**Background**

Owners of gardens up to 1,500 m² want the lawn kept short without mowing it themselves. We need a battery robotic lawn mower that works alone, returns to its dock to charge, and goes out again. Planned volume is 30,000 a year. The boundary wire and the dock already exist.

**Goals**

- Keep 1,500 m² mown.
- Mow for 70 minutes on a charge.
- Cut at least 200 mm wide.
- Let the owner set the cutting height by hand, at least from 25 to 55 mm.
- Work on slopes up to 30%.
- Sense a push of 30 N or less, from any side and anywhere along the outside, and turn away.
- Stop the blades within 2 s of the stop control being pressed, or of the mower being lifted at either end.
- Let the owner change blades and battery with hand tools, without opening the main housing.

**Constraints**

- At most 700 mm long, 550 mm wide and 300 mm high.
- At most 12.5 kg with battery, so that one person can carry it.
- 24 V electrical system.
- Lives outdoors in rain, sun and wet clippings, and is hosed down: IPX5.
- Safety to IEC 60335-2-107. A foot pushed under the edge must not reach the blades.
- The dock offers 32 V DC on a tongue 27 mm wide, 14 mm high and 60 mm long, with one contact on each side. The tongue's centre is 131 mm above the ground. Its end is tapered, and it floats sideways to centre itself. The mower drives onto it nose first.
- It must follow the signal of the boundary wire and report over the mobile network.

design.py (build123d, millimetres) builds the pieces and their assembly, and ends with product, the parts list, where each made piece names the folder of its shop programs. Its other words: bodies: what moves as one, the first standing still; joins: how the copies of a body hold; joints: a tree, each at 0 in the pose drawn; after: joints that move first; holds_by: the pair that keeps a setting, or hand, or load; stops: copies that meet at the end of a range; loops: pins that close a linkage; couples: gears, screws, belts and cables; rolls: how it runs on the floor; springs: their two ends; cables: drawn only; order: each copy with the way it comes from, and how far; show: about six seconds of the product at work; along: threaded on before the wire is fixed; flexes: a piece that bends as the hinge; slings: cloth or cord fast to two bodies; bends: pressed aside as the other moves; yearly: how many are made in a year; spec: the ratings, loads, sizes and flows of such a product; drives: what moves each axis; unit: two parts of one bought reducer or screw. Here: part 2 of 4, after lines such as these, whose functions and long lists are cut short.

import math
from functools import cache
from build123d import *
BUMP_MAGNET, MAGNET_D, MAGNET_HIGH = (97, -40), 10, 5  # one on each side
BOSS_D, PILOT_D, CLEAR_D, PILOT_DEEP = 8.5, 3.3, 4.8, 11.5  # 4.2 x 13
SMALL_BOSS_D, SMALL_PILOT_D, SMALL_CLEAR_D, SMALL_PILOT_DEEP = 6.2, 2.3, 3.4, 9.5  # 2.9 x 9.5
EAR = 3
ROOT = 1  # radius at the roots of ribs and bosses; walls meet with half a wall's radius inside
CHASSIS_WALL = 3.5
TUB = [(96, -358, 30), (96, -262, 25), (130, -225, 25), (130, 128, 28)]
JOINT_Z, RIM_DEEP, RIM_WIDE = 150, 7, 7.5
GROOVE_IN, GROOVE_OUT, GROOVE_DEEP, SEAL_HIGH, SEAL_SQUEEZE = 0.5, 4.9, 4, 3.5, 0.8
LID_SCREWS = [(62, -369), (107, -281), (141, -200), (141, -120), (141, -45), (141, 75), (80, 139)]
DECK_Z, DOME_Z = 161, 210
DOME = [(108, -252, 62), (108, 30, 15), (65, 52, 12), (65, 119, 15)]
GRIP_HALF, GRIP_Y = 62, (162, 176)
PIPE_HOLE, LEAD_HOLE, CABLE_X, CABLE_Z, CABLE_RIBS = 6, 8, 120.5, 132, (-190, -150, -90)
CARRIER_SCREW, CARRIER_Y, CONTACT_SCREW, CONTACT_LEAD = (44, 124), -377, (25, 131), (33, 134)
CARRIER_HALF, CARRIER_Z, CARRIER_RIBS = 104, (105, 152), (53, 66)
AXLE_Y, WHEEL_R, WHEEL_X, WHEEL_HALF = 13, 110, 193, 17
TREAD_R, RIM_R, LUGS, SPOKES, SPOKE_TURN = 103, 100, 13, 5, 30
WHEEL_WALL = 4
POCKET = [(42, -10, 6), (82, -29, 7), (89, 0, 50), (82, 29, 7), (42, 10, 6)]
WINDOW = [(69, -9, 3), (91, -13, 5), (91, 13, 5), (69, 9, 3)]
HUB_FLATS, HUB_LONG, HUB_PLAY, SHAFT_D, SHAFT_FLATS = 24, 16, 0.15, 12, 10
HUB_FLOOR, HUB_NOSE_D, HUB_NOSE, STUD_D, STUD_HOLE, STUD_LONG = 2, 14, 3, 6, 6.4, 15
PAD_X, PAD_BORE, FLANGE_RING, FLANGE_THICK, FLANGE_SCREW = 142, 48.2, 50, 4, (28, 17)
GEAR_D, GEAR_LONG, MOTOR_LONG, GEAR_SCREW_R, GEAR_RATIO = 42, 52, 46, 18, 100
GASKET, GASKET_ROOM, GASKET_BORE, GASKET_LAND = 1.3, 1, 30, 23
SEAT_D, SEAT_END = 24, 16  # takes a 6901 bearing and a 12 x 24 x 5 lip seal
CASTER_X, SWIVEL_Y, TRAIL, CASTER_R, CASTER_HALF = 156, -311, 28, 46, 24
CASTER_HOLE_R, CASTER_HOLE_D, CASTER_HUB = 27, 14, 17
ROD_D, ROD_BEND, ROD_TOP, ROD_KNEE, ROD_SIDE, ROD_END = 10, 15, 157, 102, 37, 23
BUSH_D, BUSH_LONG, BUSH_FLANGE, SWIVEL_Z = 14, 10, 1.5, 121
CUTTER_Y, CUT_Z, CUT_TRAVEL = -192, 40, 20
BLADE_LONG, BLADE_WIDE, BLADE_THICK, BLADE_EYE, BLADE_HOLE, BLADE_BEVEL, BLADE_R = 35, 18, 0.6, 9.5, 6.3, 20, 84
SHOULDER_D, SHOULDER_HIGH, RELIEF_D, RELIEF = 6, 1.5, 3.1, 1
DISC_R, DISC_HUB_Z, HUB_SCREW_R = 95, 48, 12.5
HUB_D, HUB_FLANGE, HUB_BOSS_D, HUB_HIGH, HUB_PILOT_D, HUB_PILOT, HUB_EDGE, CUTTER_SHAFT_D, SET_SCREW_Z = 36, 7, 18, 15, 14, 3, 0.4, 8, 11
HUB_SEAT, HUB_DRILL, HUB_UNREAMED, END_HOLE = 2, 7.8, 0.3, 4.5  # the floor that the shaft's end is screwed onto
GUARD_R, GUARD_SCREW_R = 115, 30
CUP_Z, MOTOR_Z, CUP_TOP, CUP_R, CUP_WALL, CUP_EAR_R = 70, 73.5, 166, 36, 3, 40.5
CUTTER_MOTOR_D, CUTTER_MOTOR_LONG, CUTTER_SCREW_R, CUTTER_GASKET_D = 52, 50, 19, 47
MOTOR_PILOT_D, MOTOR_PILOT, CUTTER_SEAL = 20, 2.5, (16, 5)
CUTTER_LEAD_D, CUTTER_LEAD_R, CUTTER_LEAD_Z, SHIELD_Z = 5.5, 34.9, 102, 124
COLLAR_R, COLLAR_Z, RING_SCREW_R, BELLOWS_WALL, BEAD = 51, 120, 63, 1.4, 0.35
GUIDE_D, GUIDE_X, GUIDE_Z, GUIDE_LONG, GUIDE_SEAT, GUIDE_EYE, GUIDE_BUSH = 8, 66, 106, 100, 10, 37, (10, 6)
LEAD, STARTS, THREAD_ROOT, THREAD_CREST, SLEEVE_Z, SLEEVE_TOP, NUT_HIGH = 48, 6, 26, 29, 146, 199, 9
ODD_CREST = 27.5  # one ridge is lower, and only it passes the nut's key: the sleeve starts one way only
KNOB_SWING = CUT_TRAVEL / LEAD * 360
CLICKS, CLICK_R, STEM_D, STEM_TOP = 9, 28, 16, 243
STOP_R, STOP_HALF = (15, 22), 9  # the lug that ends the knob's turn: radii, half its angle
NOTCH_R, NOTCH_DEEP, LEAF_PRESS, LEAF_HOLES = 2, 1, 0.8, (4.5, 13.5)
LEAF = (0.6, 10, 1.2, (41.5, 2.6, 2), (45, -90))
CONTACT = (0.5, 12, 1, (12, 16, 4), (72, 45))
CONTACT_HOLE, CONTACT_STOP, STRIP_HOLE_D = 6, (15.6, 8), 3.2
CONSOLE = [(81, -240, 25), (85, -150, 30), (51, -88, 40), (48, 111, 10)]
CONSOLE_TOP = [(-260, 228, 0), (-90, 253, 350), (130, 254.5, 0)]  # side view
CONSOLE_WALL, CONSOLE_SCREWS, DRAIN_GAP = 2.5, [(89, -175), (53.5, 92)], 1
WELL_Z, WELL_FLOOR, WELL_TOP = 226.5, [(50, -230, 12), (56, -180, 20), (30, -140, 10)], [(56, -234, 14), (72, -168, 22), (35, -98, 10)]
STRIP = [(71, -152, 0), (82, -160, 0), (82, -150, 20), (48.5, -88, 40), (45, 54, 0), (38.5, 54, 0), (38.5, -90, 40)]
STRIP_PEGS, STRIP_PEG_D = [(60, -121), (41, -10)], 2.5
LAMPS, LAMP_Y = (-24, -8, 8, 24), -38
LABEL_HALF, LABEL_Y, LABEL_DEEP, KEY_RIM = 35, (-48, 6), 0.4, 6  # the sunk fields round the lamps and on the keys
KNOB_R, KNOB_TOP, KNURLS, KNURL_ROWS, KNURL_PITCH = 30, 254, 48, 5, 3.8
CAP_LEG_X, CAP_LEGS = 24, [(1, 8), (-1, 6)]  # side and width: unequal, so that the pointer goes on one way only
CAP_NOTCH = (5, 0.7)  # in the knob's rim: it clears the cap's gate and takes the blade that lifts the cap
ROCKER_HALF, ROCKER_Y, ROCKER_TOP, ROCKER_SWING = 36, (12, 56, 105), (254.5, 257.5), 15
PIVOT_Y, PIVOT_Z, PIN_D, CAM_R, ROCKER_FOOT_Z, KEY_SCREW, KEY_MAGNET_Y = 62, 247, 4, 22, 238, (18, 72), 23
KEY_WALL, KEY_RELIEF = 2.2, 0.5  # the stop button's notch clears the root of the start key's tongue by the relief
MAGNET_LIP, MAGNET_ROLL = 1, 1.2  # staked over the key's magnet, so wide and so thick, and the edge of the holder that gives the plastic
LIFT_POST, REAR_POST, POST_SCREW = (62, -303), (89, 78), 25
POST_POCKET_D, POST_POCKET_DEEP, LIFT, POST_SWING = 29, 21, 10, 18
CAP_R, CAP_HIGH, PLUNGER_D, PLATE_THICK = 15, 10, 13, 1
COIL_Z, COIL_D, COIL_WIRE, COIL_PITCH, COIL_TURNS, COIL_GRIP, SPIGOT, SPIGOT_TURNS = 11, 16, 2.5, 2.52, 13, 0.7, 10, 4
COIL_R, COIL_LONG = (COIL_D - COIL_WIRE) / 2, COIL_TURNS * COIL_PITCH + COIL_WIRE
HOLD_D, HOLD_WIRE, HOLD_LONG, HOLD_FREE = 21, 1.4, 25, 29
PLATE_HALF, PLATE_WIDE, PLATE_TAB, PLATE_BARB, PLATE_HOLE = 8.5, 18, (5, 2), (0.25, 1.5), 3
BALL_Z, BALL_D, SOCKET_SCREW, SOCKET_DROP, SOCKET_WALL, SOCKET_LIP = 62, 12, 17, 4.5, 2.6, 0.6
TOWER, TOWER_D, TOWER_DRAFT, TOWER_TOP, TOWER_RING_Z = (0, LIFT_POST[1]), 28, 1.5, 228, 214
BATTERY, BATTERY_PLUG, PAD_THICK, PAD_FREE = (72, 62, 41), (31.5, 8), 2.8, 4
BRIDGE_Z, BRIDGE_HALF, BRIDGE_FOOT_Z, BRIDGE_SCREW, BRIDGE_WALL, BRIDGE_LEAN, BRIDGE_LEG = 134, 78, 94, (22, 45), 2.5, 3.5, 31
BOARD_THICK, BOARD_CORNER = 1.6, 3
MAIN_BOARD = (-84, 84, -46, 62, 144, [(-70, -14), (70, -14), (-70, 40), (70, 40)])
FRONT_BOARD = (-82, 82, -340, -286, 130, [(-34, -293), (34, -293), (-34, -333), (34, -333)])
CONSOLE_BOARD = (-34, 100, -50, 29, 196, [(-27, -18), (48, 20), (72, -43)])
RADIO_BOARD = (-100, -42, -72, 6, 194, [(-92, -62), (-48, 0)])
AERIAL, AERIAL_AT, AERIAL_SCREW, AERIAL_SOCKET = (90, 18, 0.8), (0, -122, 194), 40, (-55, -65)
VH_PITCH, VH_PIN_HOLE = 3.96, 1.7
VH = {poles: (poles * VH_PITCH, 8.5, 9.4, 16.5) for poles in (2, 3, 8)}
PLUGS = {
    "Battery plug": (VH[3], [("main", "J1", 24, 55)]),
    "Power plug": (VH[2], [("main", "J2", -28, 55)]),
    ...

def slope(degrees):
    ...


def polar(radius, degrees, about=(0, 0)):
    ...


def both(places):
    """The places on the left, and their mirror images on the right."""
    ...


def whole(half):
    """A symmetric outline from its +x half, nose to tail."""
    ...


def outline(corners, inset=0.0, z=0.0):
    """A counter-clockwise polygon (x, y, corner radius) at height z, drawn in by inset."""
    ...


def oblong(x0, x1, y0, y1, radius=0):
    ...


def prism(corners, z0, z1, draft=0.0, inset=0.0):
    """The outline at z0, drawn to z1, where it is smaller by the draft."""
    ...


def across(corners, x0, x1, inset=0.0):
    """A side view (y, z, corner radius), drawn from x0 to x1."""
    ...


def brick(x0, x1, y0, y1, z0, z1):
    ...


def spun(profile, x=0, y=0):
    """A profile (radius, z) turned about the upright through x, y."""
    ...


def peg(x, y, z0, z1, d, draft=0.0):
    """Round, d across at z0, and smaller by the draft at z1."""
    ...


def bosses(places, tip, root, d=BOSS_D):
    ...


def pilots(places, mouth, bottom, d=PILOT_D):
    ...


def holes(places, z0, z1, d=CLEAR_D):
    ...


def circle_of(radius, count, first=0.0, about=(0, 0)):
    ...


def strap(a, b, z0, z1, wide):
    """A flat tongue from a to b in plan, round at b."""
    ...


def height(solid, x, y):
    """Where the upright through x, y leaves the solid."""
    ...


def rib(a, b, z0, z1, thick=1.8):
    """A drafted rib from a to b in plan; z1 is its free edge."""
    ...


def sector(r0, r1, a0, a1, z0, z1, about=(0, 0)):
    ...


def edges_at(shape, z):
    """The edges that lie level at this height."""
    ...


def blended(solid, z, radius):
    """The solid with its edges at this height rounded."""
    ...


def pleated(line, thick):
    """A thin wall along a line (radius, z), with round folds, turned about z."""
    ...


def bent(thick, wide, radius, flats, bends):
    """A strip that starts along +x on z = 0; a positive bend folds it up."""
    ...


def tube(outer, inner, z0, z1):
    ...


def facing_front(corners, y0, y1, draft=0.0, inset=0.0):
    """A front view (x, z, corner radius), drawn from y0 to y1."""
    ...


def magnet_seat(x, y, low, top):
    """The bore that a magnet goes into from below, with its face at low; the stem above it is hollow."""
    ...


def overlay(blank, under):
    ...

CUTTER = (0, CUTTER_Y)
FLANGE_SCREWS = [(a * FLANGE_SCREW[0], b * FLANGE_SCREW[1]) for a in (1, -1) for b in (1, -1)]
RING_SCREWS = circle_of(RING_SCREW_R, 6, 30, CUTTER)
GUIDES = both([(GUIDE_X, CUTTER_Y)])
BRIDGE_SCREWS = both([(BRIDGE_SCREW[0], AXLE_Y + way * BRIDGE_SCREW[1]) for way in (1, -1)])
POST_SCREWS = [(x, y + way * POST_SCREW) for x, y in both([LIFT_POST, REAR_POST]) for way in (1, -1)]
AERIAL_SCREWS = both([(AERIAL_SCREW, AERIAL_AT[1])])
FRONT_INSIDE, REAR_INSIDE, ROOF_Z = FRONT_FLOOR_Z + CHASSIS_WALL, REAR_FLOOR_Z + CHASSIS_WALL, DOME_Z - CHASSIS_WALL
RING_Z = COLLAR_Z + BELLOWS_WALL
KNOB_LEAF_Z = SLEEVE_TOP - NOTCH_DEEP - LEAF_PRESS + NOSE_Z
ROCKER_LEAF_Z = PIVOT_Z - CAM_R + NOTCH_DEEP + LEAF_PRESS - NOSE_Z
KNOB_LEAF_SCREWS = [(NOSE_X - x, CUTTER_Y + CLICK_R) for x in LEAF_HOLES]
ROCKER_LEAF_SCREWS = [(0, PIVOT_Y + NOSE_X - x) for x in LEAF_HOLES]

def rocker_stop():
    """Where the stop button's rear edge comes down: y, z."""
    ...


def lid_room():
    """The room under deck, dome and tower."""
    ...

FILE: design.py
def make_lid():
    plan, wall, middle = whole(TUB), CHASSIS_WALL, (GROOVE_IN + GROOVE_OUT) / 2
    deck, roof, stop, socket = DECK_Z - 1, DOME_Z - 1, rocker_stop(), GUIDE_Z + GUIDE_LONG - GUIDE_SEAT
    with BuildPart() as part:
        # flange, deck, dome, and the tower that stops the shell
        add(prism(plan, JOINT_Z, JOINT_Z + EAR, inset=-RIM_WIDE))
        add([blended(prism(plan, JOINT_Z, DECK_Z, 3), DECK_Z, 1.5 * wall), blended(prism(whole(DOME), DECK_Z, DOME_Z, 2), DOME_Z, 1.5 * wall), peg(*TOWER, DECK_Z, TOWER_TOP, TOWER_D, TOWER_DRAFT)])
        fillet([edge for face in part.faces().filter_by(Plane.XY) for wire in face.inner_wires() for edge in wire.edges()], wall / 2)
        add([peg(*p, JOINT_Z, JOINT_Z + EAR, 11) for p in both(LID_SCREWS)])
        tongue = JOINT_Z - GROOVE_DEEP + SEAL_HIGH - SEAL_SQUEEZE
        add(prism(plan, JOINT_Z, tongue, 3, -middle - 1.1) - prism(plan, JOINT_Z, tongue, -3, 1.1 - middle))
        # the carrying grip at the tail
        add(prism(oblong(-GRIP_HALF, GRIP_HALF, TUB[-1][1] + RIM_WIDE - 2, GRIP_Y[1], 2), JOINT_Z, DECK_Z, 3))
        add([rib((x, TUB[-1][1] - 4), (x, TUB[-1][1] + RIM_WIDE), JOINT_Z + 1, DECK_Z - 1, 2.6) for x, in both([(GRIP_HALF - 4,), (GRIP_HALF - 13,), (18,)])])
        add([prism(oblong(14 - GRIP_HALF, GRIP_HALF - 14, TUB[-1][1] + RIM_WIDE + 1.5, GRIP_Y[0], 4), JOINT_Z, DECK_Z, -3),
             blended(prism(oblong(3 - GRIP_HALF, GRIP_HALF - 3, TUB[-1][1] + RIM_WIDE + 1.5, GRIP_Y[1] - 3, 2.5), JOINT_Z, DECK_Z - 3, 3)
                     - prism(oblong(11 - GRIP_HALF, GRIP_HALF - 11, TUB[-1][1], GRIP_Y[0] + 3, 7), JOINT_Z, DECK_Z, -3), DECK_Z - 3, 1.5)], mode=Mode.SUBTRACT)
        add(rib(TOWER, (0, DOME[0][1] + wall), deck, DOME_Z - 6, 2.8))  # braces the tower to the dome
        add(lid_room(), mode=Mode.SUBTRACT)
        add([*[rib((-half, y), (half, y), ROOF_Z + 1, ROOF_Z - 9, 2.4) for half, y in ((104, -140), (104, -104), (61, 80), (61, 104))],
             *[rib((x, y0), (x, y1), ROOF_Z + 1, ROOF_Z - 7, 2.4) for x, y0, y1 in both([(30, -140, -82), (78, -140, -82), (30, 36, 115)])]])
        fillet(part.edges(Select.NEW).filter_by(lambda edge: edge.length > 2.5), ROOT)
        # pockets and bosses for the posts, the console, the boards, the aerial, the guide rods and the knob's stem
        floor = DECK_Z - POST_POCKET_DEEP
        add([*[peg(*p, deck, floor - 3, POST_POCKET_D + 6.4, 1) for p in both([LIFT_POST])], *bosses(POST_SCREWS, DECK_Z - 14, deck), *bosses(both(CONSOLE_SCREWS), DOME_Z - 14, roof)])
        fillet(edges_at(part.edges(Select.NEW), DECK_Z - wall), ROOT)
        add([*[stem for board in (CONSOLE_BOARD, RADIO_BOARD) for stem in bosses(board[5], board[4] + BOARD_THICK, roof, SMALL_BOSS_D)],
             *bosses(AERIAL_SCREWS, AERIAL_AT[2] + AERIAL[2], roof, SMALL_BOSS_D), *bosses(GUIDES, socket, roof, 13), peg(*CUTTER, SLEEVE_TOP + 0.3, roof, STEM_D + 7, -1)])
        fillet(part.edges(Select.NEW), ROOT)
        add([*bosses(KNOB_LEAF_SCREWS, KNOB_LEAF_Z, DOME_Z, SMALL_BOSS_D), *bosses(KNOB_LEAF_SCREWS, DOME_Z + 3, DOME_Z, SMALL_BOSS_D)])
        ends = [270 + way * (KNOB_SWING + STOP_HALF + 7) for way in (1, -1)]
        add([*[sector(*STOP_R, end - 7, end + 7, roof, SLEEVE_TOP + 0.6, CUTTER) for end in ends], rib(*[polar(sum(STOP_R) / 2, end, CUTTER) for end in ends], roof, SLEEVE_TOP + 0.6, 3)])
        add([*bosses(ROCKER_LEAF_SCREWS, ROCKER_LEAF_Z, roof, SMALL_BOSS_D), *[rib((x, stop[0] - 5), (x, stop[0] + 4), roof, stop[1], 2.4) for x in (25, -25)]])
        add([blended(spun([(0, floor), (POST_POCKET_D / 2 - 0.3, floor), (POST_POCKET_D / 2, DECK_Z - 1.6), (POST_POCKET_D / 2 + 2.4, DECK_Z - 1.6), (POST_POCKET_D / 2 + 2.4, DECK_Z), (0, DECK_Z)], *p), floor, 1.5)
             for p in both([LIFT_POST])], mode=Mode.SUBTRACT)
        add(spun([(0, SLEEVE_TOP), (STEM_D / 2 + 1.4, SLEEVE_TOP), (STEM_D / 2 + 0.25, SLEEVE_TOP + 1.3), (STEM_D / 2 + 0.15, DOME_Z - 2.6), (STEM_D / 2 + 1.65, DOME_Z - 2.6), (STEM_D / 2 + 1.65, DOME_Z), (0, DOME_Z)], *CUTTER), mode=Mode.SUBTRACT)
        add([spun([(0, socket), (GUIDE_D / 2 + 0.8, socket), (GUIDE_D / 2 + 0.15, socket + 1), (GUIDE_D / 2 + 0.05, ROOF_Z), (0, ROOF_Z)], *p) for p in GUIDES], mode=Mode.SUBTRACT)
        add([*holes(both(LID_SCREWS), JOINT_Z, JOINT_Z + EAR, CLEAR_D + 0.4), *pilots(POST_SCREWS, DECK_Z, DECK_Z - PILOT_DEEP), *pilots(both(CONSOLE_SCREWS), DOME_Z, DOME_Z - PILOT_DEEP),
             *[hole for board in (CONSOLE_BOARD, RADIO_BOARD) for hole in pilots(board[5], board[4] + BOARD_THICK, ROOF_Z + 0.6, SMALL_PILOT_D)],
             *pilots(KNOB_LEAF_SCREWS, KNOB_LEAF_Z, KNOB_LEAF_Z + SMALL_PILOT_DEEP, SMALL_PILOT_D), *pilots(ROCKER_LEAF_SCREWS, ROCKER_LEAF_Z, ROCKER_LEAF_Z - 11, SMALL_PILOT_D),
             *pilots(AERIAL_SCREWS, AERIAL_AT[2] + AERIAL[2], ROOF_Z, SMALL_PILOT_D), *holes([(x, LAMP_Y) for x in LAMPS], ROOF_Z, DOME_Z, PIPE_HOLE)], mode=Mode.SUBTRACT)
    return part.part


def console_top(depth=0.0):
    return across([(CONSOLE_TOP[0][0], 190, 0), (CONSOLE_TOP[-1][0], 190, 0), *reversed(CONSOLE_TOP)], -120, 120, depth)


def well(depth=0.0):
    return Solid.make_loft([outline(whole(WELL_FLOOR), -depth * 0.5, WELL_Z - depth), outline(whole(WELL_TOP), -depth * 1.3, 256)], ruled=True)


def console_room():
    wall = CONSOLE_WALL
    room = (prism(whole(CONSOLE), DOME_Z, 260, 2, wall) & console_top(wall)) - blended(well(wall), WELL_Z - wall, 1.5 * wall)
    top = Shell([face for face in room.faces() if face.normal_at().Z > 0.95 and face.center().Z > WELL_Z])
    return room.solid().fillet(wall / 2, [edge for edge in top.edges() if sum(edge in face.edges() for face in top.faces()) == 1])


def make_console():
    wall = CONSOLE_WALL
    with BuildPart() as part:
        # it stands on its lugs, and rain that runs into the knob's well drains away under its walls
        add(prism(whole(CONSOLE), DOME_Z + DRAIN_GAP, 260, 2) & console_top())
        add([strap((x * 0.8, y), (x, y), DOME_Z, DOME_Z + EAR, 11) for x, y in both(CONSOLE_SCREWS)])
        add([blended(well(), WELL_Z, wall / 2), prism(oblong(-LABEL_HALF, LABEL_HALF, *LABEL_Y, 3), 252, 256, -5) - console_top(LABEL_DEEP)], mode=Mode.SUBTRACT)
        add([console_room(), peg(0, CUTTER_Y - 20, WELL_Z - wall, WELL_Z, 4)], mode=Mode.SUBTRACT)
        add(peg(*CUTTER, DOME_Z, WELL_Z - 1, STEM_D + 5, -0.5))
        fillet(part.edges(Select.NEW), ROOT)
        add([rib((x, PIVOT_Y - 6), (x, PIVOT_Y + 6), ROCKER_TOP[0] - 1.5, PIVOT_Z - 5, 2.4) for x, in both([(ROCKER_HALF + 2.3,)])])
        add(prism(oblong(-ROCKER_HALF - 0.8, ROCKER_HALF + 0.8, ROCKER_Y[0] - 1.5, ROCKER_Y[2] + 2, 4), 249, 260), mode=Mode.SUBTRACT)
        add([peg(*CUTTER, DOME_Z, WELL_Z, STEM_D + 0.9, 0.5), *holes(both(CONSOLE_SCREWS), DOME_Z, DOME_Z + EAR), *holes([(x, LAMP_Y) for x in LAMPS], 245, 260, 3.3),
             *holes(both(STRIP_PEGS), 240, 260, STRIP_PEG_D), Plane.YZ * peg(PIVOT_Y, PIVOT_Z, -60, 60, PIN_D + 0.1)], mode=Mode.SUBTRACT)
        # the height scale: one tick for each 5 mm
        ticks = [270 + KNOB_SWING * (2 * k / (CLICKS - 1) - 1) for k in range(CLICKS)]
        add([Pos(*CUTTER) * Rot(0, 0, turn) * brick(KNOB_R + 2, KNOB_R + 6.5, -0.7, 0.7, WELL_Z - 0.5, WELL_Z + 1) for turn in ticks], mode=Mode.SUBTRACT)
    return part.part


def strip_sides():
    pegs = [peg(x, y, height(console_top(), x, y) - CONSOLE_WALL - 1.5, 260, STRIP_PEG_D - 0.2) for x, y in STRIP_PEGS]
    return prism(STRIP, 230, 260) & console_top(-1.5), console_top(-0.05).cut(*pegs)


def make_left_strip():
    return overlay(*strip_sides())


def make_right_strip():
    with BuildPart() as part:
        add(make_left_strip())
        mirror(about=Plane.YZ, mode=Mode.REPLACE)
    return part.part


def key_cap(y0, y1, top):
    """One half of the rocker: an open box with a rounded top and a sunk field."""
    plan = oblong(-ROCKER_HALF, ROCKER_HALF, y0, y1, 3.5)
    box = prism(plan, ROCKER_FOOT_Z, top, 1)
    field = prism(oblong(KEY_RIM - ROCKER_HALF, ROCKER_HALF - KEY_RIM, y0 + KEY_RIM, y1 - KEY_RIM, 3), top, top - LABEL_DEEP, 45)
    under = top - KEY_WALL - LABEL_DEEP
    room = prism(oblong(KEY_WALL - ROCKER_HALF, ROCKER_HALF - KEY_WALL, y0 + KEY_WALL, y1 - KEY_WALL, 2), ROCKER_FOOT_Z, under, 1)
    return blended(box, top, 1.8).cut(field, blended(room, under, KEY_WALL / 2))


def make_stop_button():
    with BuildPart() as part:
        add(key_cap(ROCKER_Y[1] + 0.2, ROCKER_Y[2], ROCKER_TOP[1]))
        add(bosses(both([KEY_SCREW]), ROCKER_FOOT_Z + EAR, ROCKER_TOP[1] - 1, SMALL_BOSS_D))
        fillet(part.edges(Select.NEW), KEY_WALL / 4)
        add([*pilots(both([KEY_SCREW]), ROCKER_FOOT_Z + EAR, ROCKER_TOP[1] - KEY_WALL - LABEL_DEEP, SMALL_PILOT_D), brick(-27, 27, ROCKER_Y[1] - 1, ROCKER_Y[1] + 4, ROCKER_FOOT_Z, ROCKER_FOOT_Z + EAR + KEY_RELIEF),
             Plane.YZ * peg(PIVOT_Y, PIVOT_Z, -60, 60, PIN_D + 0.2)], mode=Mode.SUBTRACT)
    return part.part


def make_start_key(staked=True):
    """The holder's end is rolled over the magnet's edge with a hot tool, so that the magnet can't stay behind when the key rises."""
    pivot, bore, r, under = (PIVOT_Y, PIVOT_Z), MAGNET_D + 0.4, MAGNET_D / 2 + 1.75, ROCKER_TOP[0] - KEY_WALL - LABEL_DEEP
    with BuildPart() as part:
        add(key_cap(ROCKER_Y[0], ROCKER_Y[1] - 0.2, ROCKER_TOP[0]))
        add(prism(oblong(-26.5, 26.5, ROCKER_Y[1] - 1.5, KEY_SCREW[1] + 6, 1), ROCKER_FOOT_Z, ROCKER_FOOT_Z + EAR))
        fillet(edges_at(part, ROCKER_FOOT_Z + EAR).filter_by(Axis.X).sort_by(Axis.Y)[0], KEY_WALL / 2)
        # two cam ribs with a notch for running and one for stopped
        cam = Compound([rib((x, PIVOT_Y - 6), (x, PIVOT_Y + 12), ROCKER_FOOT_Z + 1, PIVOT_Z - CAM_R - 1, 2.2) for x in (2.6, -2.6)]) & (Plane.YZ * peg(*pivot, -9, 9, 2 * CAM_R))
        add(cam.cut(*[Plane.YZ * peg(*polar(CAM_R + NOTCH_R - NOTCH_DEEP, turn - 90, pivot), -9, 9, 2 * NOTCH_R) for turn in (0, ROCKER_SWING)]))
        fillet(part.edges(Select.NEW), ROOT)
        holder = [(0, DOME_Z), (r, DOME_Z), (r + 0.4, under, ROOT), (r + 1.5, under), (r + 1.5, under + 1), (0, under + 1)]
        add(Pos(0, KEY_MAGNET_Y) * Solid.revolve(Plane.XZ * Face(outline(holder)), 360, Axis.Z))
        if staked:
            chamfer(edges_at(part, DOME_Z), MAGNET_ROLL)
        add([magnet_seat(0, KEY_MAGNET_Y, DOME_Z + MAGNET_LIP, under), *holes(both([KEY_SCREW]), ROCKER_FOOT_Z, ROCKER_FOOT_Z + EAR, SMALL_CLEAR_D)], mode=Mode.SUBTRACT)
        if staked:
            add(Pos(0, KEY_MAGNET_Y) * tube(bore, bore - 2 * MAGNET_LIP, DOME_Z, DOME_Z + MAGNET_LIP))
    return part.part


def make_detent_spring():
    with BuildPart() as part:
        add(bent(*LEAF))
        add(holes([(x, 0) for x in LEAF_HOLES], 0, LEAF[0], STRIP_HOLE_D), mode=Mode.SUBTRACT)
    return part.part


def make_contact_carrier():
    """The wall behind the charging slot, built on its back: x across, y up, z forward."""
    x, z = CONTACT_SCREW
    mouth = oblong(-38, 38, z - 13, z + 14, 5)
    with BuildPart() as part:
        add(prism(oblong(-CARRIER_HALF, CARRIER_HALF, *CARRIER_Z, 8), 0, EAR))
        add(prism(mouth, EAR, 25, 1) - prism(mouth, EAR, 25, -1, 2.8))
        fillet(edges_at(part, EAR).filter_by_position(Axis.X, -39, 39).filter_by_position(Axis.Y, z - 14, z + 15), 1.4)
        add(bosses(both([CONTACT_SCREW]), -8, 0, SMALL_BOSS_D))
        add(rib((-CONTACT_STOP[0], z), (CONTACT_STOP[0], z), EAR - 1, EAR + CONTACT_STOP[1], 2.2))  # the contacts rest against its ends, under preload
        add([rib((side * (x - 5), z + way * (CONTACT[1] / 2 + 0.95)), (side * (x + 6), z + way * (CONTACT[1] / 2 + 0.95)), EAR - 1, EAR + 2, 1.6) for side in (1, -1) for way in (1, -1)])  # and can't turn between these
        add([*[rib((at, CARRIER_Z[0] + 3), (at, CARRIER_Z[1] - 3), EAR - 1, EAR + 6, 2) for at, in both([(at,) for at in CARRIER_RIBS])],
             *[rib((side * 37, z + 5), (side * (CARRIER_HALF - 6), z + 5), EAR - 1, EAR + 5, 2) for side in (1, -1)]])
        # the leads' terminals are hooked through the slots from behind
        slots = [Pos(at, z) * prism(oblong(-2, 2, -4, 4, 1), 0, EAR + 2, -1) for at, _ in both([CONTACT_LEAD])]
        add([*holes(both([CARRIER_SCREW]), 0, EAR), *pilots(both([CONTACT_SCREW]), EAR, -8, SMALL_PILOT_D), *slots], mode=Mode.SUBTRACT)
    return part.part


def make_charging_contact():
    with BuildPart() as part:
        add(bent(*CONTACT))
        add(peg(CONTACT_HOLE, 0, 0, CONTACT[0], STRIP_HOLE_D), mode=Mode.SUBTRACT)
    return part.part


def make_battery_bridge():
    wall, inner, lean = BRIDGE_WALL, BATTERY[1] / 2 + 2.5, slope(BRIDGE_LEAN)
    top, foot, toe, rib_z = BRIDGE_Z + wall, BRIDGE_FOOT_Z + EAR, BRIDGE_SCREW[1] + 6, REAR_INSIDE + BATTERY[2] + PAD_THICK
    leg = [(inner, top, 0), (inner + wall, top, 0), (inner + wall + (top - foot) * lean, foot, wall / 2), (toe, foot, 0), (toe, BRIDGE_FOOT_Z, 0), (inner + (top - BRIDGE_FOOT_Z) * lean, BRIDGE_FOOT_Z, 1.5 * wall)]
    with BuildPart() as part:
        add(prism(oblong(-BRIDGE_HALF, BRIDGE_HALF, AXLE_Y - inner - wall, AXLE_Y + inner + wall, 5), BRIDGE_Z, top))
        for way in (1, -1):
            add(across([(AXLE_Y + way * y, z, r) for y, z, r in leg], -BRIDGE_HALF, BRIDGE_HALF) & prism(oblong(-BRIDGE_LEG, BRIDGE_LEG, -60, 90), BRIDGE_FOOT_Z, top, -1))
        add([rib((x, AXLE_Y - inner - 1.5), (x, AXLE_Y + inner + 1.5), BRIDGE_Z + 1, rib_z, 2) for x in (-24, -8, 8, 24)])
        # the roots of legs and ribs under the plate, and where the ribs meet the legs
        roots = edges_at(part, BRIDGE_Z).filter_by_position(Axis.X, -BRIDGE_LEG - 2, BRIDGE_LEG + 2).filter_by_position(Axis.Y, AXLE_Y - inner - 2, AXLE_Y + inner + 2)
        fillet(roots + part.edges(Select.NEW).filter_by_position(Axis.Z, rib_z + 1, BRIDGE_Z - 1), wall / 2)
        add(bosses(MAIN_BOARD[5], MAIN_BOARD[4], top - 1, SMALL_BOSS_D))
        fillet(part.edges(Select.NEW), ROOT)
        add([*holes(BRIDGE_SCREWS, BRIDGE_FOOT_Z, foot), *pilots(MAIN_BOARD[5], MAIN_BOARD[4], BRIDGE_Z, SMALL_PILOT_D)], mode=Mode.SUBTRACT)
    return part.part


PAD_PLAN = oblong(-26.5, 26.5, -23, 23, 4)


def make_battery_pad():
    with BuildPart() as part:
        add(prism(PAD_PLAN, 0, PAD_FREE))
    return part.part


def bare_board(x0, x1, y0, y1, _, screws, pins=()):
    with BuildPart() as part:
        add(prism(oblong(x0, x1, y0, y1, BOARD_CORNER), 0, BOARD_THICK))
        add([*holes(screws, 0, BOARD_THICK, 3.2), *holes(pins, 0, BOARD_THICK, VH_PIN_HOLE)], mode=Mode.SUBTRACT)
    return part.part


def make_main_board():
    return bare_board(*MAIN_BOARD, [(x + (k - (poles - 1) / 2) * VH_PITCH, y) for poles in VH for size, places in PLUGS.values() if size == VH[poles] for *_, x, y in places for k in range(poles)])


def make_front_board():
    return bare_board(*FRONT_BOARD)


def make_console_board():
    return bare_board(*CONSOLE_BOARD)


def make_radio_board():
    return bare_board(*RADIO_BOARD)


# ================================================================ drive wheels: z runs outward along the axle
SPOKE_TURNS = [SPOKE_TURN + 360 * k / SPOKES for k in range(SPOKES)]
GEAR_SCREWS = circle_of(GEAR_SCREW_R, 4, 45)
HUB_Z = WHEEL_X - PAD_X - 1 - HUB_LONG
SHAFT_END = HUB_Z + HUB_LONG - HUB_FLOOR
RIM_DRAFT = 0.6


def hexagon(flats):
    return [(x, y, 1) for x, y in circle_of(flats / math.sqrt(3), 6)]


def flatted(d, flats, z0, z1):
    return peg(0, 0, z0, z1, d) & brick(-flats / 2, flats / 2, -d, d, z0, z1)


def make_drive_flange(seat=SEAT_D, draft=0.0):
    x, y = FLANGE_SCREW
    with BuildPart() as part:
        add(prism(oblong(-x - 7, x + 7, -y - 13, y + 13, 8), 0, FLANGE_THICK, 2))
        add([peg(0, 0, FLANGE_THICK, SEAT_END, SEAT_D + 6.2, 1.5), peg(0, 0, 0, -8, PAD_BORE - 0.1, 2)])
        # the gearbox seats on a land inside its gasket
        add([peg(0, 0, GASKET_ROOM, -8, GEAR_D + 0.2, -2) - peg(0, 0, 0, GASKET_ROOM, GASKET_LAND, -5), peg(0, 0, SEAT_END, FLANGE_THICK, seat, draft), peg(0, 0, FLANGE_THICK, 0, 19.5, 3)], mode=Mode.SUBTRACT)
        # groove for a 50 x 2 O-ring
        add(spun([(FLANGE_RING / 2 - 0.08, 0), (FLANGE_RING / 2 + 2.7, 0), (FLANGE_RING / 2 + 2.6, 1.55), (FLANGE_RING / 2, 1.55)]), mode=Mode.SUBTRACT)
        add([*[peg(*p, 0, FLANGE_THICK, CLEAR_D, -3) for p in FLANGE_SCREWS], *[peg(*p, FLANGE_THICK, 0, 3.4, -3) for p in GEAR_SCREWS]], mode=Mode.SUBTRACT)
        if not draft:
            add(spun([(0, SEAT_END - 0.5), (seat / 2, SEAT_END - 0.5), (seat / 2 + 0.5, SEAT_END), (0, SEAT_END)]), mode=Mode.SUBTRACT)
    return part.part


def make_wheel_hub():
    """The nut clamps its nose and floor onto the shaft's end; the wheel's web is only held."""
    with BuildPart() as part:
        add([prism(hexagon(HUB_FLATS), 0, HUB_LONG), peg(0, 0, HUB_LONG, HUB_LONG + HUB_NOSE, HUB_NOSE_D)])
        add([flatted(SHAFT_D + HUB_PLAY, SHAFT_FLATS + HUB_PLAY, 0, HUB_LONG - HUB_FLOOR), peg(0, 0, 0, HUB_LONG + HUB_NOSE, STUD_HOLE)], mode=Mode.SUBTRACT)
    return part.part

def make_drive_wheel():
    half, wall = WHEEL_HALF, WHEEL_WALL
    between = [Rot(0, 0, turn + 180 / SPOKES) for turn in SPOKE_TURNS]
    with BuildPart() as part:
        add(peg(0, 0, -half, half, 2 * RIM_R, RIM_DRAFT))
        add(peg(0, 0, -half, half - wall, 2 * (RIM_R - wall), 1), mode=Mode.SUBTRACT)
        add([turn * prism(POCKET, half - 1, half - 8 - wall, 20, -wall) for turn in between])
        add([peg(0, 0, half - 1, -1, 41, 2), prism(hexagon(HUB_FLATS), -1, -1 - HUB_LONG, 0.5, -wall)])
        add([Rot(0, 0, turn) * rib((14, 0), (64, 0), half - 1, -9, 2.8) for turn in SPOKE_TURNS])
        add([turn * rib((14, 0), (RIM_R - 2, 0), half - 1, -9, 2.8) for turn in between])
        add([turn * prism(POCKET, half, half - 8, 20) for turn in between], mode=Mode.SUBTRACT)
        add([Rot(0, 0, turn) * prism(WINDOW, half - wall, half, -0.5) for turn in SPOKE_TURNS], mode=Mode.SUBTRACT)
        add([peg(0, 0, half, HUB_NOSE - 1, 34, 2), peg(0, 0, -1, HUB_NOSE - 1, HUB_NOSE_D + 0.3), prism(hexagon(HUB_FLATS), -1, -1 - HUB_LONG, -0.5, -0.03)], mode=Mode.SUBTRACT)
    return part.part


def make_wheel_insert():
    """A grey pad that fills a spoke's window; its flange is welded on from behind"""
    back = WHEEL_HALF - WHEEL_WALL
    with BuildPart() as part:
        add([prism(WINDOW, back - 1.6, back, inset=-1.5), prism(WINDOW, back, back + 3, inset=0.1)])
        add(prism(WINDOW, back + 3, back + 1, 35, 2.2), mode=Mode.SUBTRACT)
    return part.part


def make_tyre():
    half = WHEEL_HALF
    lug = [(TREAD_R - 2, -4, 0), (WHEEL_R, -2.5, 0.8), (WHEEL_R, 2.5, 0.8), (TREAD_R - 2, 4, 0)]
    with BuildPart() as part:
        add(spun([(RIM_R, -half), (TREAD_R - 0.5, -half), (TREAD_R, 0), (TREAD_R - 0.5, half), (RIM_R - 2 * half * slope(RIM_DRAFT), half)]))
        add([Rot(0, 0, 360 * (k + (way < 0) / 2) / LUGS - 90) * prism(lug, 0, way * (half - 0.5), 1) for k in range(LUGS) for way in (1, -1)])
    return part.part


# ================================================================ casters
ROD_CORNERS = [(0, 0, ROD_TOP), (0, 0, ROD_KNEE), (-ROD_SIDE, TRAIL, ROD_KNEE), (-ROD_SIDE, TRAIL, CASTER_R), (ROD_END, TRAIL, CASTER_R)]


def make_caster_rod():
    with BuildPart() as part:
        with BuildLine() as path:
            FilletPolyline(*ROD_CORNERS, radius=ROD_BEND)
        with BuildSketch(Plane.XY.offset(ROD_TOP)):
            Circle(ROD_D / 2)
        sweep(path=path.line)
    return part.part


def make_caster_half():
    r, half, hub = CASTER_R, CASTER_HALF, CASTER_HUB
    section = [(BUSH_D / 2 + 0.1, 0, 0), (BUSH_D / 2 + 2.6, 0, 0), (BUSH_D / 2 + 2.8, hub - 3, 0), (15, hub - 3, 1), (15.6, half - 3, 1), (r - 8.2, half - 3, 2), (r - 3.4, 9, 40), (r - 3, 0, 0),
               (r, 0, 0), (r - 0.4, 9.6, 43), (r - 6, half, 3), (12.8, half, 1), (12.2, hub, 0), (BUSH_D / 2 + 0.04, hub, 0), (BUSH_D / 2 - 0.01, hub - BUSH_LONG / 2, 0)]
    with BuildPart() as part:
        add(Solid.revolve(Plane.XZ * Face(outline(section)), 360, Axis.Z))
        # three ribs that stand into the other half and centre it
        blade = [(r - 8, -2.5), (r - 3.8, -2.5), (r - 3.1, 0), (r - 2, 0), (r - 2, 9), (r - 7, half - 2), (r - 9, half - 2)]
        add([Rot(0, 0, 30 + 120 * k) * (facing_front(blade, -2, 2) & rib((30, 0), (r, 0), half, -3, 2.2)) for k in range(3)])
        add(holes(circle_of(CASTER_HOLE_R, 3), half - 4, half, CASTER_HOLE_D), mode=Mode.SUBTRACT)
    return part.part


def make_caster_bush():
    bore, seat = ROD_D / 2 + 0.1, BUSH_D / 2 + 0.03
    with BuildPart() as part:
        add(spun([(bore, -BUSH_LONG), (seat - 0.5, -BUSH_LONG), (seat, 1 - BUSH_LONG), (seat, 0), (seat + 2.5, 0), (seat + 2.5, BUSH_FLANGE), (bore + 0.4, BUSH_FLANGE), (bore, BUSH_FLANGE - 0.4)]))
    return part.part


# ================================================================ cutter and height adjustment: about the cutter's axis, at their true heights
BLADE_Z = CUT_Z - BLADE_THICK / 2
DISC_Z = BLADE_Z + SHOULDER_HIGH
BLADE_PIVOTS, HUB_SCREWS = circle_of(BLADE_R, 3, 90), circle_of(HUB_SCREW_R, 3, 60)
MOTOR_SCREWS, GUARD_SCREWS, NUT_SCREWS = circle_of(CUTTER_SCREW_R, 4), circle_of(GUARD_SCREW_R, 6, 30), circle_of(CUP_EAR_R, 3, 30)
GUARD_TOP = CUP_Z - BELLOWS_WALL
CUTTER_SHAFT_END, END_TAP = DISC_HUB_Z + HUB_SEAT - MOTOR_Z, 7
CUTTER_SEAL_Z = MOTOR_Z - MOTOR_PILOT - 0.2
SEAL_BOSS_Z = CUTTER_SEAL_Z - CUTTER_SEAL[1] - 1.5
BLADE_PLAN = oblong(-BLADE_EYE, BLADE_LONG - BLADE_EYE, -BLADE_WIDE / 2, BLADE_WIDE / 2, 0.5)


def make_blade():
    edge, run = BLADE_WIDE / 2, 1 / slope(BLADE_BEVEL)
    with BuildPart() as part:
        add(prism(BLADE_PLAN, 0, BLADE_THICK))
        add(peg(0, 0, 0, BLADE_THICK, BLADE_HOLE), mode=Mode.SUBTRACT)
        add([across([(side * edge, 0), (side * edge, 1), (side * (edge - run), 1)], -BLADE_LONG, BLADE_LONG) for side in (1, -1)], mode=Mode.SUBTRACT)
    return part.part


BLADE_SCREW = [(0, -3), (4.4, -3), (5.2, -2.2), (5.2, 0), (SHOULDER_D / 2, 0), (SHOULDER_D / 2, SHOULDER_HIGH), (2, SHOULDER_HIGH), (2, SHOULDER_HIGH + 6.5), (1.5, SHOULDER_HIGH + 7), (0, SHOULDER_HIGH + 7)]
BLADE_SOCKET = (3, 2)  # across flats, depth


def make_blade_screw():
    with BuildPart() as part:
        add(spun(BLADE_SCREW))
        add(tube(SHOULDER_D, RELIEF_D, SHOULDER_HIGH, SHOULDER_HIGH + RELIEF), mode=Mode.SUBTRACT)
        add(prism(circle_of(BLADE_SOCKET[0] / math.sqrt(3), 6), BLADE_SCREW[0][1], BLADE_SCREW[0][1] + BLADE_SOCKET[1]), mode=Mode.SUBTRACT)
    return part.part


def make_cutting_disc():
    low, high, bore = DISC_Z, DISC_HUB_Z, HUB_PILOT_D / 2 + 0.05
    with BuildPart() as part:
        add(spun([(bore, high - 3), (24, high - 3), (52, low), (DISC_R, low), (DISC_R - 0.2, low + 6), (DISC_R - 2.6, low + 6), (DISC_R - 2.8, low + 3), (52.4, low + 3), (24.4, high), (bore, high)]))
        add(bosses(BLADE_PIVOTS, low + 10, low + 1, 10))
        add([rib(polar(40, turn), polar(BLADE_R - 4, turn), low + 3 - 0.5, low + 7, 2) - spun([(0, 0), (52, 0), (52, low + 1), (24, high - 2), (0, high - 2)]) for turn in (90, 210, 330)])
        add([*holes(BLADE_PIVOTS, low, low + 8, 5), *holes(HUB_SCREWS, high - 3, high, 4.5)], mode=Mode.SUBTRACT)
    return part.part


def make_disc_hub():
    r, boss, pilot, bore, edge = HUB_D / 2, HUB_BOSS_D / 2, HUB_PILOT_D / 2, CUTTER_SHAFT_D / 2, HUB_EDGE
    with BuildPart() as part:
        add(spun([(END_HOLE / 2, -HUB_PILOT), (pilot - edge, -HUB_PILOT), (pilot, edge - HUB_PILOT), (pilot, 0), (r, 0), (r, HUB_FLANGE), (boss, HUB_FLANGE), (boss, HUB_HIGH - edge), (boss - edge, HUB_HIGH),
                  (bore + edge, HUB_HIGH), (bore, HUB_HIGH - edge), (bore, HUB_SEAT + HUB_UNREAMED), (HUB_DRILL / 2, HUB_SEAT + HUB_UNREAMED), (HUB_DRILL / 2, HUB_SEAT), (END_HOLE / 2, HUB_SEAT)]))
        add([*holes(HUB_SCREWS, 0, HUB_FLANGE, 4), Plane.YZ * peg(0, SET_SCREW_Z, 0, boss + 1, 4)], mode=Mode.SUBTRACT)
    return part.part


def make_blade_guard():
    top, r = GUARD_TOP, GUARD_R
    with BuildPart() as part:
        section = [(25, top - 2.5, 0), (r - 16, top - 2.5, 6), (r - 2.9, top - 20, 0), (r, top - 20, 0), (r - 0.1, top - 19, 0), (r - 14.6, top, 8.5), (25, top, 0)]
        add(Solid.revolve(Plane.XZ * Face(outline(section)), 360, Axis.Z))
        add([spun([(36, top - 1), (38, top - 1), (37.9, top - 7), (36.1, top - 7)]), *[rib(polar(37, 60 * k), polar(r - 18, 60 * k), top - 1, top - 6.5, 1.8) for k in range(6)]])
        add(holes(GUARD_SCREWS, top - 2.5, top, SMALL_CLEAR_D), mode=Mode.SUBTRACT)
    return part.part


def bead(radius, z):
    """A ridge under a clamping face: it squeezes the bellows by a quarter when the screws have come home."""
    return spun([(radius - 0.8, z), (radius - 0.5, z - BEAD), (radius + 0.5, z - BEAD), (radius + 0.8, z)])


def cable_slot(reach=44, top=CUP_TOP + 1):
    return prism(oblong(-3.2, 3.2, 29, reach), CUTTER_LEAD_Z + 4, top, -2)


def make_motor_cup():
    floor = MOTOR_Z
    with BuildPart() as part:
        add(peg(0, 0, CUP_Z, CUP_TOP, 2 * CUP_R, -0.7))
        add([*bosses(NUT_SCREWS, CUP_TOP - 12, CUP_TOP, 7.5), peg(0, 0, CUP_Z, SEAL_BOSS_Z, MOTOR_PILOT_D + 5, 20), bead(CUP_R - 1.7, CUP_Z), *bosses(GUARD_SCREWS, GUARD_TOP, CUP_Z, 5.3)])
        fillet(edges_at(part, CUP_Z).sort_by(SortBy.RADIUS).filter_by(lambda edge: abs(edge.radius - MOTOR_PILOT_D / 2 - 2.5) < 0.1), ROOT)
        room = peg(0, 0, floor, CUP_TOP, 2 * (CUP_R - CUP_WALL), -0.7).cut(*bosses(GUARD_SCREWS, CUP_Z + 13, floor - 1, 7))
        add(blended(room, floor, CUP_WALL / 2), mode=Mode.SUBTRACT)
        # one core pin forms the register for the motor's pilot and the seat for an 8 x 16 x 5 lip seal; round them lies the gasket that seals the motor's screws
        seat, register, under = CUTTER_SEAL[0] / 2, MOTOR_PILOT_D / 2 + 0.03, floor - GASKET_ROOM
        add(spun([(0, CUTTER_SEAL_Z - CUTTER_SEAL[1]), (seat, CUTTER_SEAL_Z - CUTTER_SEAL[1]), (seat, CUTTER_SEAL_Z - 0.3), (seat + 0.3, CUTTER_SEAL_Z), (register, CUTTER_SEAL_Z),
                  (register, under - 0.3), (register + 0.3, under), (0, under)]), mode=Mode.SUBTRACT)
        add([peg(0, 0, under, floor, CUTTER_GASKET_D + 0.6), peg(0, 0, SEAL_BOSS_Z, floor, 12), cable_slot(), *holes(MOTOR_SCREWS, CUP_Z, floor, 4.5),
             *pilots(GUARD_SCREWS, GUARD_TOP, CUP_Z + 10.5, SMALL_PILOT_D), *pilots(NUT_SCREWS, CUP_TOP, CUP_TOP - SMALL_PILOT_DEEP, SMALL_PILOT_D)], mode=Mode.SUBTRACT)
    return part.part


def make_cutter_bellows():
    low, high = CUP_Z - BELLOWS_WALL / 2, COLLAR_Z + BELLOWS_WALL / 2
    folds = [(48 if k % 2 else 40.5, CUP_Z + 5 + 5 * k) for k in range(9)]
    with BuildPart() as part:
        add(pleated([(25, low), (40, low), *folds[1:], (48, high), (COLLAR_R + 4, high)], BELLOWS_WALL))
        add(holes(GUARD_SCREWS, low - 2, low + 2, 5.6), mode=Mode.SUBTRACT)
    return part.part


def make_bellows_ring():
    screws = [(x, y - CUTTER_Y) for x, y in RING_SCREWS]
    with BuildPart() as part:
        add(spun([(CUP_R + 4, RING_Z), (COLLAR_R + 6, RING_Z), (COLLAR_R + 5.8, RING_Z + 10), (COLLAR_R + 3.6, RING_Z + 10), (COLLAR_R + 3.4, RING_Z + EAR), (CUP_R + 4, RING_Z + EAR)]))
        add([bead(COLLAR_R + 1.6, RING_Z), *[strap((x * 0.8, y * 0.8), (x, y), RING_Z, RING_Z + EAR, 12) for x, y in screws]])
        fillet(edges_at(part, RING_Z + EAR).filter_by(GeomType.CIRCLE).filter_by(lambda edge: abs(edge.radius - COLLAR_R - 3.4) < 0.1), EAR / 2)
        add(holes(screws, RING_Z, RING_Z + EAR), mode=Mode.SUBTRACT)
    return part.part


GUIDE_WAIST = CUP_TOP + NUT_HIGH - GUIDE_EYE / 2
RIDGE = (4.6, 1.8)  # the thread's ridge along the axis, at its root and its crest


def ridge_width(r):
    return RIDGE[0] - (RIDGE[0] - RIDGE[1]) * (r - THREAD_ROOT) / (THREAD_CREST - THREAD_ROOT)


def make_height_sleeve():
    high, plate = SLEEVE_TOP - 3 - SLEEVE_Z, SLEEVE_TOP - 3
    root = 180 * RIDGE[0] / LEAD

    def corners(top):
        crest = 180 * ridge_width(top) / LEAD
        return [(THREAD_ROOT, -root), (top, -crest), (top, crest), (THREAD_ROOT, root), (THREAD_ROOT, 360 / STARTS - root)]

    ridges = [corners(THREAD_CREST if k else ODD_CREST) for k in range(STARTS)]
    arcs = [Edge.make_three_point_arc(*[(*polar(r, turn + 360 * k / STARTS), SLEEVE_Z) for r, turn in (a, ((a[0] + b[0]) / 2, (a[1] + b[1]) / 2), b)]) for k, ridge in enumerate(ridges) for a, b in zip(ridge, ridge[1:])]
    with BuildPart() as part:
        add(Solid.extrude_linear_with_rotation(Face(Wire(arcs)), (0, 0, SLEEVE_Z), (0, 0, high), 360 * high / LEAD))
        add(spun([(0, plate), (33, plate), (33, SLEEVE_TOP), (STEM_D / 2 + 0.08, SLEEVE_TOP), (STEM_D / 2 - 0.2, WELL_Z), (STEM_D / 2 - 1, WELL_Z + 1.5), (0, WELL_Z + 1.5)]))
        fillet(edges_at(part, SLEEVE_TOP).sort_by(SortBy.RADIUS)[0], ROOT)
        add([stem_end(0), sector(*STOP_R, 270 - STOP_HALF, 270 + STOP_HALF, SLEEVE_TOP - 1, SLEEVE_TOP + 4.5)])
        add([blended(peg(0, 0, SLEEVE_Z, plate, 2 * THREAD_ROOT - 3.4, 0.6), plate, ROOT), peg(0, 0, plate, WELL_Z - 1.5, STEM_D - 5, 1), peg(0, 0, WELL_Z - 2, STEM_TOP - PILOT_DEEP - 1.5, 5, 2), *pilots([(0, 0)], STEM_TOP, STEM_TOP - PILOT_DEEP),
             peg(0, -sum(STOP_R) / 2, SLEEVE_TOP + 4.5, SLEEVE_TOP - 1, 2.6, 1)], mode=Mode.SUBTRACT)
        clicks = [90 + KNOB_SWING * (2 * k / (CLICKS - 1) - 1) for k in range(CLICKS)]
        add([Rot(0, 0, turn) * (Plane.YZ * peg(0, SLEEVE_TOP + NOTCH_R - NOTCH_DEEP, CLICK_R - 5.5, 34, 2 * NOTCH_R)) for turn in clicks], mode=Mode.SUBTRACT)
    return part.part


def stem_end(play):
    """The stem's end, which drives the knob by two flats; they are unequal, so that it goes on one way only."""
    return peg(0, 0, STEM_TOP, WELL_Z + 1, 12 + play, -0.5) & prism(oblong(-4.8 - play / 2, 4.2 + play / 2, -8, 8), STEM_TOP, WELL_Z + 1, -0.5)


def make_height_nut():
    middle, bore, top, eye = CUP_TOP + NUT_HIGH / 2, THREAD_CREST + 0.4, CUP_TOP + NUT_HIGH, (GUIDE_D + 0.25) / 2
    groove = 360 * (middle - SLEEVE_Z) / LEAD + 180 / STARTS

    def tooth(turn, rise, narrow):
        def half(r):
            return (LEAD / STARTS - ridge_width(r)) / 2 - 0.15 - narrow
        return Wire.make_polygon([(*polar(r, turn), middle + rise + way * half(r)) for r, way in ((THREAD_ROOT + 0.5, -1), (bore + 1, -1), (bore + 1, 1), (THREAD_ROOT + 0.5, 1))])

    with BuildPart() as part:
        add(spun([(bore + 0.1, CUP_TOP - 3), (CUP_R - 2.5, CUP_TOP - 3), (CUP_R - 2.3, CUP_TOP), (CUP_R + 2, CUP_TOP), (CUP_R + 2, CUP_TOP + EAR), (bore + 2.7, CUP_TOP + EAR), (bore + 2.6, top), (bore + 0.1, top), (bore, middle)]))
        fillet(edges_at(part, CUP_TOP + EAR).sort_by(SortBy.RADIUS)[0], EAR / 2)
        add([Solid.make_loft([tooth(groove + 360 * k / STARTS + turn, turn * LEAD / 360, narrow) for turn, narrow in ((-8, 0.4), (-4, 0), (4, 0), (8, 0.4))], ruled=True) for k in range(STARTS)])
        # the key that only the low ridge passes, and the shield between the thread and the motor's lead
        add([Rot(0, 0, groove - 180 / STARTS) * prism(oblong(ODD_CREST + 0.4, bore + 1, -2.5, 2.5), middle, middle + way * 1.2, 10) for way in (1, -1)])
        add(prism(oblong(-5, 5, bore + 0.2, bore + 2.6), CUP_TOP - 2, SHIELD_Z, 0.5))
        add([strap((x * 0.8, y * 0.8), (x, y), CUP_TOP, CUP_TOP + EAR, 9) for x, y in NUT_SCREWS])
        for side, d in ((1, GUIDE_BUSH[0] + 5.4), (-1, 13.6)):
            add(strap((side * 33, 0), (side * GUIDE_X, 0), CUP_TOP, CUP_TOP + EAR, 16))
            add([peg(side * GUIDE_X, 0, CUP_TOP, end, d, 0.5) for end in (top, top - GUIDE_EYE)])
            add(rib((side * (bore + 2), 0), (side * (GUIDE_X - 5), 0), CUP_TOP + 1, top, 2.4))
            fillet(part.edges(Select.NEW), ROOT)
        # one eye has a bush at each end and keeps the cutter upright; the other is a slot, and only keeps it from turning
        for end, way in ((top, -1), (top - GUIDE_EYE, 1)):
            seat, shoulder = GUIDE_BUSH[0] / 2, end + way * GUIDE_BUSH[1]
            add([spun([(0, end), (seat + 0.5, end), (seat, end + way * 0.7), (seat, shoulder), (seat - 0.5, shoulder), (seat - 0.7, GUIDE_WAIST), (0, GUIDE_WAIST)], GUIDE_X),
                 Pos(-GUIDE_X, 0) * prism(oblong(-eye - 0.5, eye + 0.5, -eye, eye, eye - 0.2), GUIDE_WAIST, end, -0.6)], mode=Mode.SUBTRACT)
        add(holes(NUT_SCREWS, CUP_TOP, CUP_TOP + EAR, SMALL_CLEAR_D), mode=Mode.SUBTRACT)
    return part.part


def make_knob():
    r, low, deck, rim, (notch, notch_deep) = KNOB_R - 0.85, WELL_Z + 1.5, STEM_TOP + 2.5, KNOB_TOP - 4, CAP_NOTCH
    knurl = Plane.YZ * Solid.make_loft([outline(oblong(-half, half, -half, half), z=reach) for half, reach in ((1.8, KNOB_R - 1.1), (0.5, KNOB_R))], ruled=True)
    with BuildPart() as part:
        section = [(r, low), (r, rim - 2), (r - 1.2, rim), (r - 2.5, rim), (r - 2.55, deck, 1.2), (CLEAR_D / 2, deck), (CLEAR_D / 2, STEM_TOP), (r - 2.55, STEM_TOP, 1.2), (r - 2.2, low)]
        add(Solid.revolve(Plane.XZ * Face(outline(section)), 360, Axis.Z))
        add([spun([(10.5, WELL_Z), (12, WELL_Z), (12.2, STEM_TOP + 1), (10.3, STEM_TOP + 1)]), peg(0, 0, WELL_Z + 2, STEM_TOP + 1, 16.6, -0.5)])
        fillet(part.edges(Select.NEW).filter_by(lambda edge: edge.radius > CLEAR_D), 0.9)
        add([stem_end(0.15), peg(0, 0, STEM_TOP - 1, deck, CLEAR_D), prism(oblong(-notch / 2, notch / 2, r - 4, r - 2.5 + notch_deep, 0.6), rim, deck + 1.5, 1)], mode=Mode.SUBTRACT)
        add([Pos(0, 0, low + 2.4 + KNURL_PITCH * row) * Rot(0, 0, 360 * (k + 0.5) / KNURLS) * knurl for k in range(KNURLS) for row in range(KNURL_ROWS)])
        add([brick(side * (CAP_LEG_X - 2.4), side * (CAP_LEG_X + 0.2), -wide / 2 - 0.2, wide / 2 + 0.2, STEM_TOP, deck) for side, wide in CAP_LEGS], mode=Mode.SUBTRACT)
    return part.part


def make_knob_cap():
    r, deck, rim, x = KNOB_R - 3.55, STEM_TOP + 2.5, KNOB_TOP - 4, CAP_LEG_X
    section = [(r - 1.9, deck, 0), (r - 1.05, deck, 0), (r + 0.01, deck + 1.3, 0), (r + 0.05, rim, 0), (r - 0.2, rim + 2.4, 2), (9, KNOB_TOP, 100), (0, KNOB_TOP, 0), (0, KNOB_TOP - 2, 0), (9, KNOB_TOP - 2, 98), (r - 2.1, rim + 0.5, 1)]
    leg = [(x - 2, STEM_TOP - 2.4), (x - 0.3, STEM_TOP - 2.4), (x + 0.7, STEM_TOP - 0.8), (x + 0.7, STEM_TOP - 0.3), (x + 0.55, STEM_TOP - 0.1), (x, STEM_TOP - 0.1),
           (x, rim), (x + 1, rim), (x + 1, rim + 1.4), (x - 2, rim + 1.4)]
    with BuildPart() as part:
        add(Solid.revolve(Plane.XZ * Face(outline(section)), 360, Axis.Z))
        add(prism([(-3, -15), (0, -23), (3, -15)], KNOB_TOP - 2, KNOB_TOP, 5))  # pointer
        # two legs snap through the knob's deck, and are prised out with a blade
        for side, wide in CAP_LEGS:
            add(brick(side * (x - 2), side * KNOB_R, -wide / 2 - 1, wide / 2 + 1, deck, rim), mode=Mode.SUBTRACT)
            add(Rot(0, 0, 90 - 90 * side) * (facing_front(leg, -wide, wide) & prism(oblong(x - 1.3, x + 2, -wide / 2, wide / 2), rim + 1.4, STEM_TOP - 3, 0.55)))
    return part.part


# ================================================================ shell posts: heights from the lid's deck
PLATE_Z = -POST_POCKET_DEEP
STUD_Z = COIL_Z + COIL_LONG
SEAT_R = COIL_D / 2 - COIL_WIRE + COIL_GRIP  # the crest of the spigots' round thread, which reaches in between the coils
SPIGOT_END = [(SEAT_R, COIL_Z), (SEAT_R, COIL_Z + SPIGOT - 1), (SEAT_R - 1, COIL_Z + SPIGOT), (0, COIL_Z + SPIGOT)]


def coils(d, turns):
    """These turns of the bending spring, d thick."""
    section = Plane.XZ * Pos(COIL_R, COIL_WIRE / 2) * Face(Wire.make_circle(d / 2))
    turn = Solid.sweep(section, Wire([Edge.make_helix(COIL_PITCH, COIL_PITCH, COIL_R, (0, 0, COIL_WIRE / 2))]), is_frenet=True)
    return [Pos(0, 0, k * COIL_PITCH) * turn for k in turns]


def spring_grooves(start):
    """A spigot's thread, a little tight on the wire."""
    return [Pos(0, 0, COIL_Z) * turn for turn in coils(COIL_WIRE - 0.06, range(start, start + SPIGOT_TURNS))]


def post_base():
    return [peg(0, 0, 0, EAR, 2 * CAP_R + 9), peg(0, 0, EAR, CAP_HIGH, 2 * CAP_R, 0.5), *[strap((0, 0), (0, way * POST_SCREW), 0, EAR, 11) for way in (1, -1)]]


def make_post_cap():
    stop, roof = PLATE_Z + PLATE_THICK + 3 + LIFT, PLATE_Z + PLATE_THICK + 3 + HOLD_LONG
    with BuildPart() as part:
        add([*post_base(), peg(0, 0, 0, -3, POST_POCKET_D - 0.2, 2)])
        add(peg(0, 0, -3, roof, 25, 1), mode=Mode.SUBTRACT)
        add(peg(0, 0, roof, stop, 17.6, 0.5))
        add([peg(0, 0, stop, CAP_HIGH, PLUNGER_D + 0.5, 0.5), *holes([(0, POST_SCREW), (0, -POST_SCREW)], 0, EAR)], mode=Mode.SUBTRACT)
    return part.part


def make_post_foot():
    with BuildPart() as part:
        add([*post_base(), peg(0, 0, CAP_HIGH, COIL_Z, COIL_D, 2), spun([(0, COIL_Z), *SPIGOT_END])])
        add([peg(0, 0, 0, CAP_HIGH - 2.5, 25, 1), peg(0, 0, 0, COIL_Z + SPIGOT - 2.5, 6.5, 0.7), *holes([(0, POST_SCREW), (0, -POST_SCREW)], 0, EAR)], mode=Mode.SUBTRACT)
        add(spring_grooves(0), mode=Mode.SUBTRACT)
    return part.part


def make_plunger():
    low, r, slot = PLATE_Z + PLATE_THICK, PLUNGER_D / 2, PLATE_TAB[0] / 2 + 0.13
    with BuildPart() as part:
        add(spun([(4, low), (13.5, low), (13.5, low + 3), (r + 0.12, low + 3), (r - 0.16, COIL_Z), *SPIGOT_END, (0, COIL_Z + SPIGOT - 2.5), (3.3, COIL_Z + SPIGOT - 2.5)]))
        add([brick(side * (PLATE_HALF + 1.02), side * (PLATE_HALF + 1.98), -slot, slot, low, low + 3) for side in (1, -1)], mode=Mode.SUBTRACT)
        add([brick(side * (PLATE_HALF - 0.2), side * (PLATE_HALF + 1.5), -slot, slot, low, low + 1.1) for side in (1, -1)], mode=Mode.SUBTRACT)
        add(spring_grooves(0), mode=Mode.SUBTRACT)
    return part.part


def make_lift_plate():
    """The aluminium target of the lift coil; two barbed tabs bite into the plunger."""
    edge, tip, (out, long) = PLATE_TAB[0] / 2, 2 * PLATE_THICK + PLATE_TAB[1], PLATE_BARB
    barbs = across([(-edge - out, tip - long), (edge + out, tip - long), (edge, tip), (-edge, tip)], PLATE_HALF + PLATE_THICK, PLATE_HALF + 2 * PLATE_THICK)
    with BuildPart() as part:
        add(prism(oblong(1 - PLATE_HALF, PLATE_HALF - 1, -PLATE_WIDE / 2, PLATE_WIDE / 2, 1), 0, PLATE_THICK))
        add([Rot(0, 0, turn) * (bent(PLATE_THICK, PLATE_TAB[0], PLATE_THICK, (PLATE_HALF, PLATE_TAB[1]), (90,)) + barbs) for turn in (0, 180)])
        add(peg(0, 0, 0, PLATE_THICK, PLATE_HOLE), mode=Mode.SUBTRACT)
    return part.part


def make_bending_spring():
    with BuildPart() as part:
        add(coils(COIL_WIRE, range(COIL_TURNS)))
    return part.part


def make_hold_down_spring():
    with BuildPart() as part:
        add(tube(HOLD_D, HOLD_D - 2 * HOLD_WIRE, 0, HOLD_LONG))
    return part.part


def make_ball_stud():
    low = STUD_Z - SPIGOT
    with BuildPart() as part:
        add(spun([(0, low), (SEAT_R - 1, low), (SEAT_R, low + 1), (SEAT_R, STUD_Z), (10, STUD_Z), (10, STUD_Z + 2), (6.5, STUD_Z + 2.1), (6.5, STUD_Z + 3.3), (9, STUD_Z + 3.4), (9, STUD_Z + 5.2), (5.5, STUD_Z + 5.5),
                  (3.8, BALL_Z - 3.5), (0, BALL_Z - 3.5)]))
        with Locations((0, 0, BALL_Z)):
            Sphere(BALL_D / 2)
        add([peg(0, 0, low, BALL_Z + 2.5, 6.4, 1.2), *spring_grooves(COIL_TURNS - SPIGOT_TURNS)], mode=Mode.SUBTRACT)
    return part.part
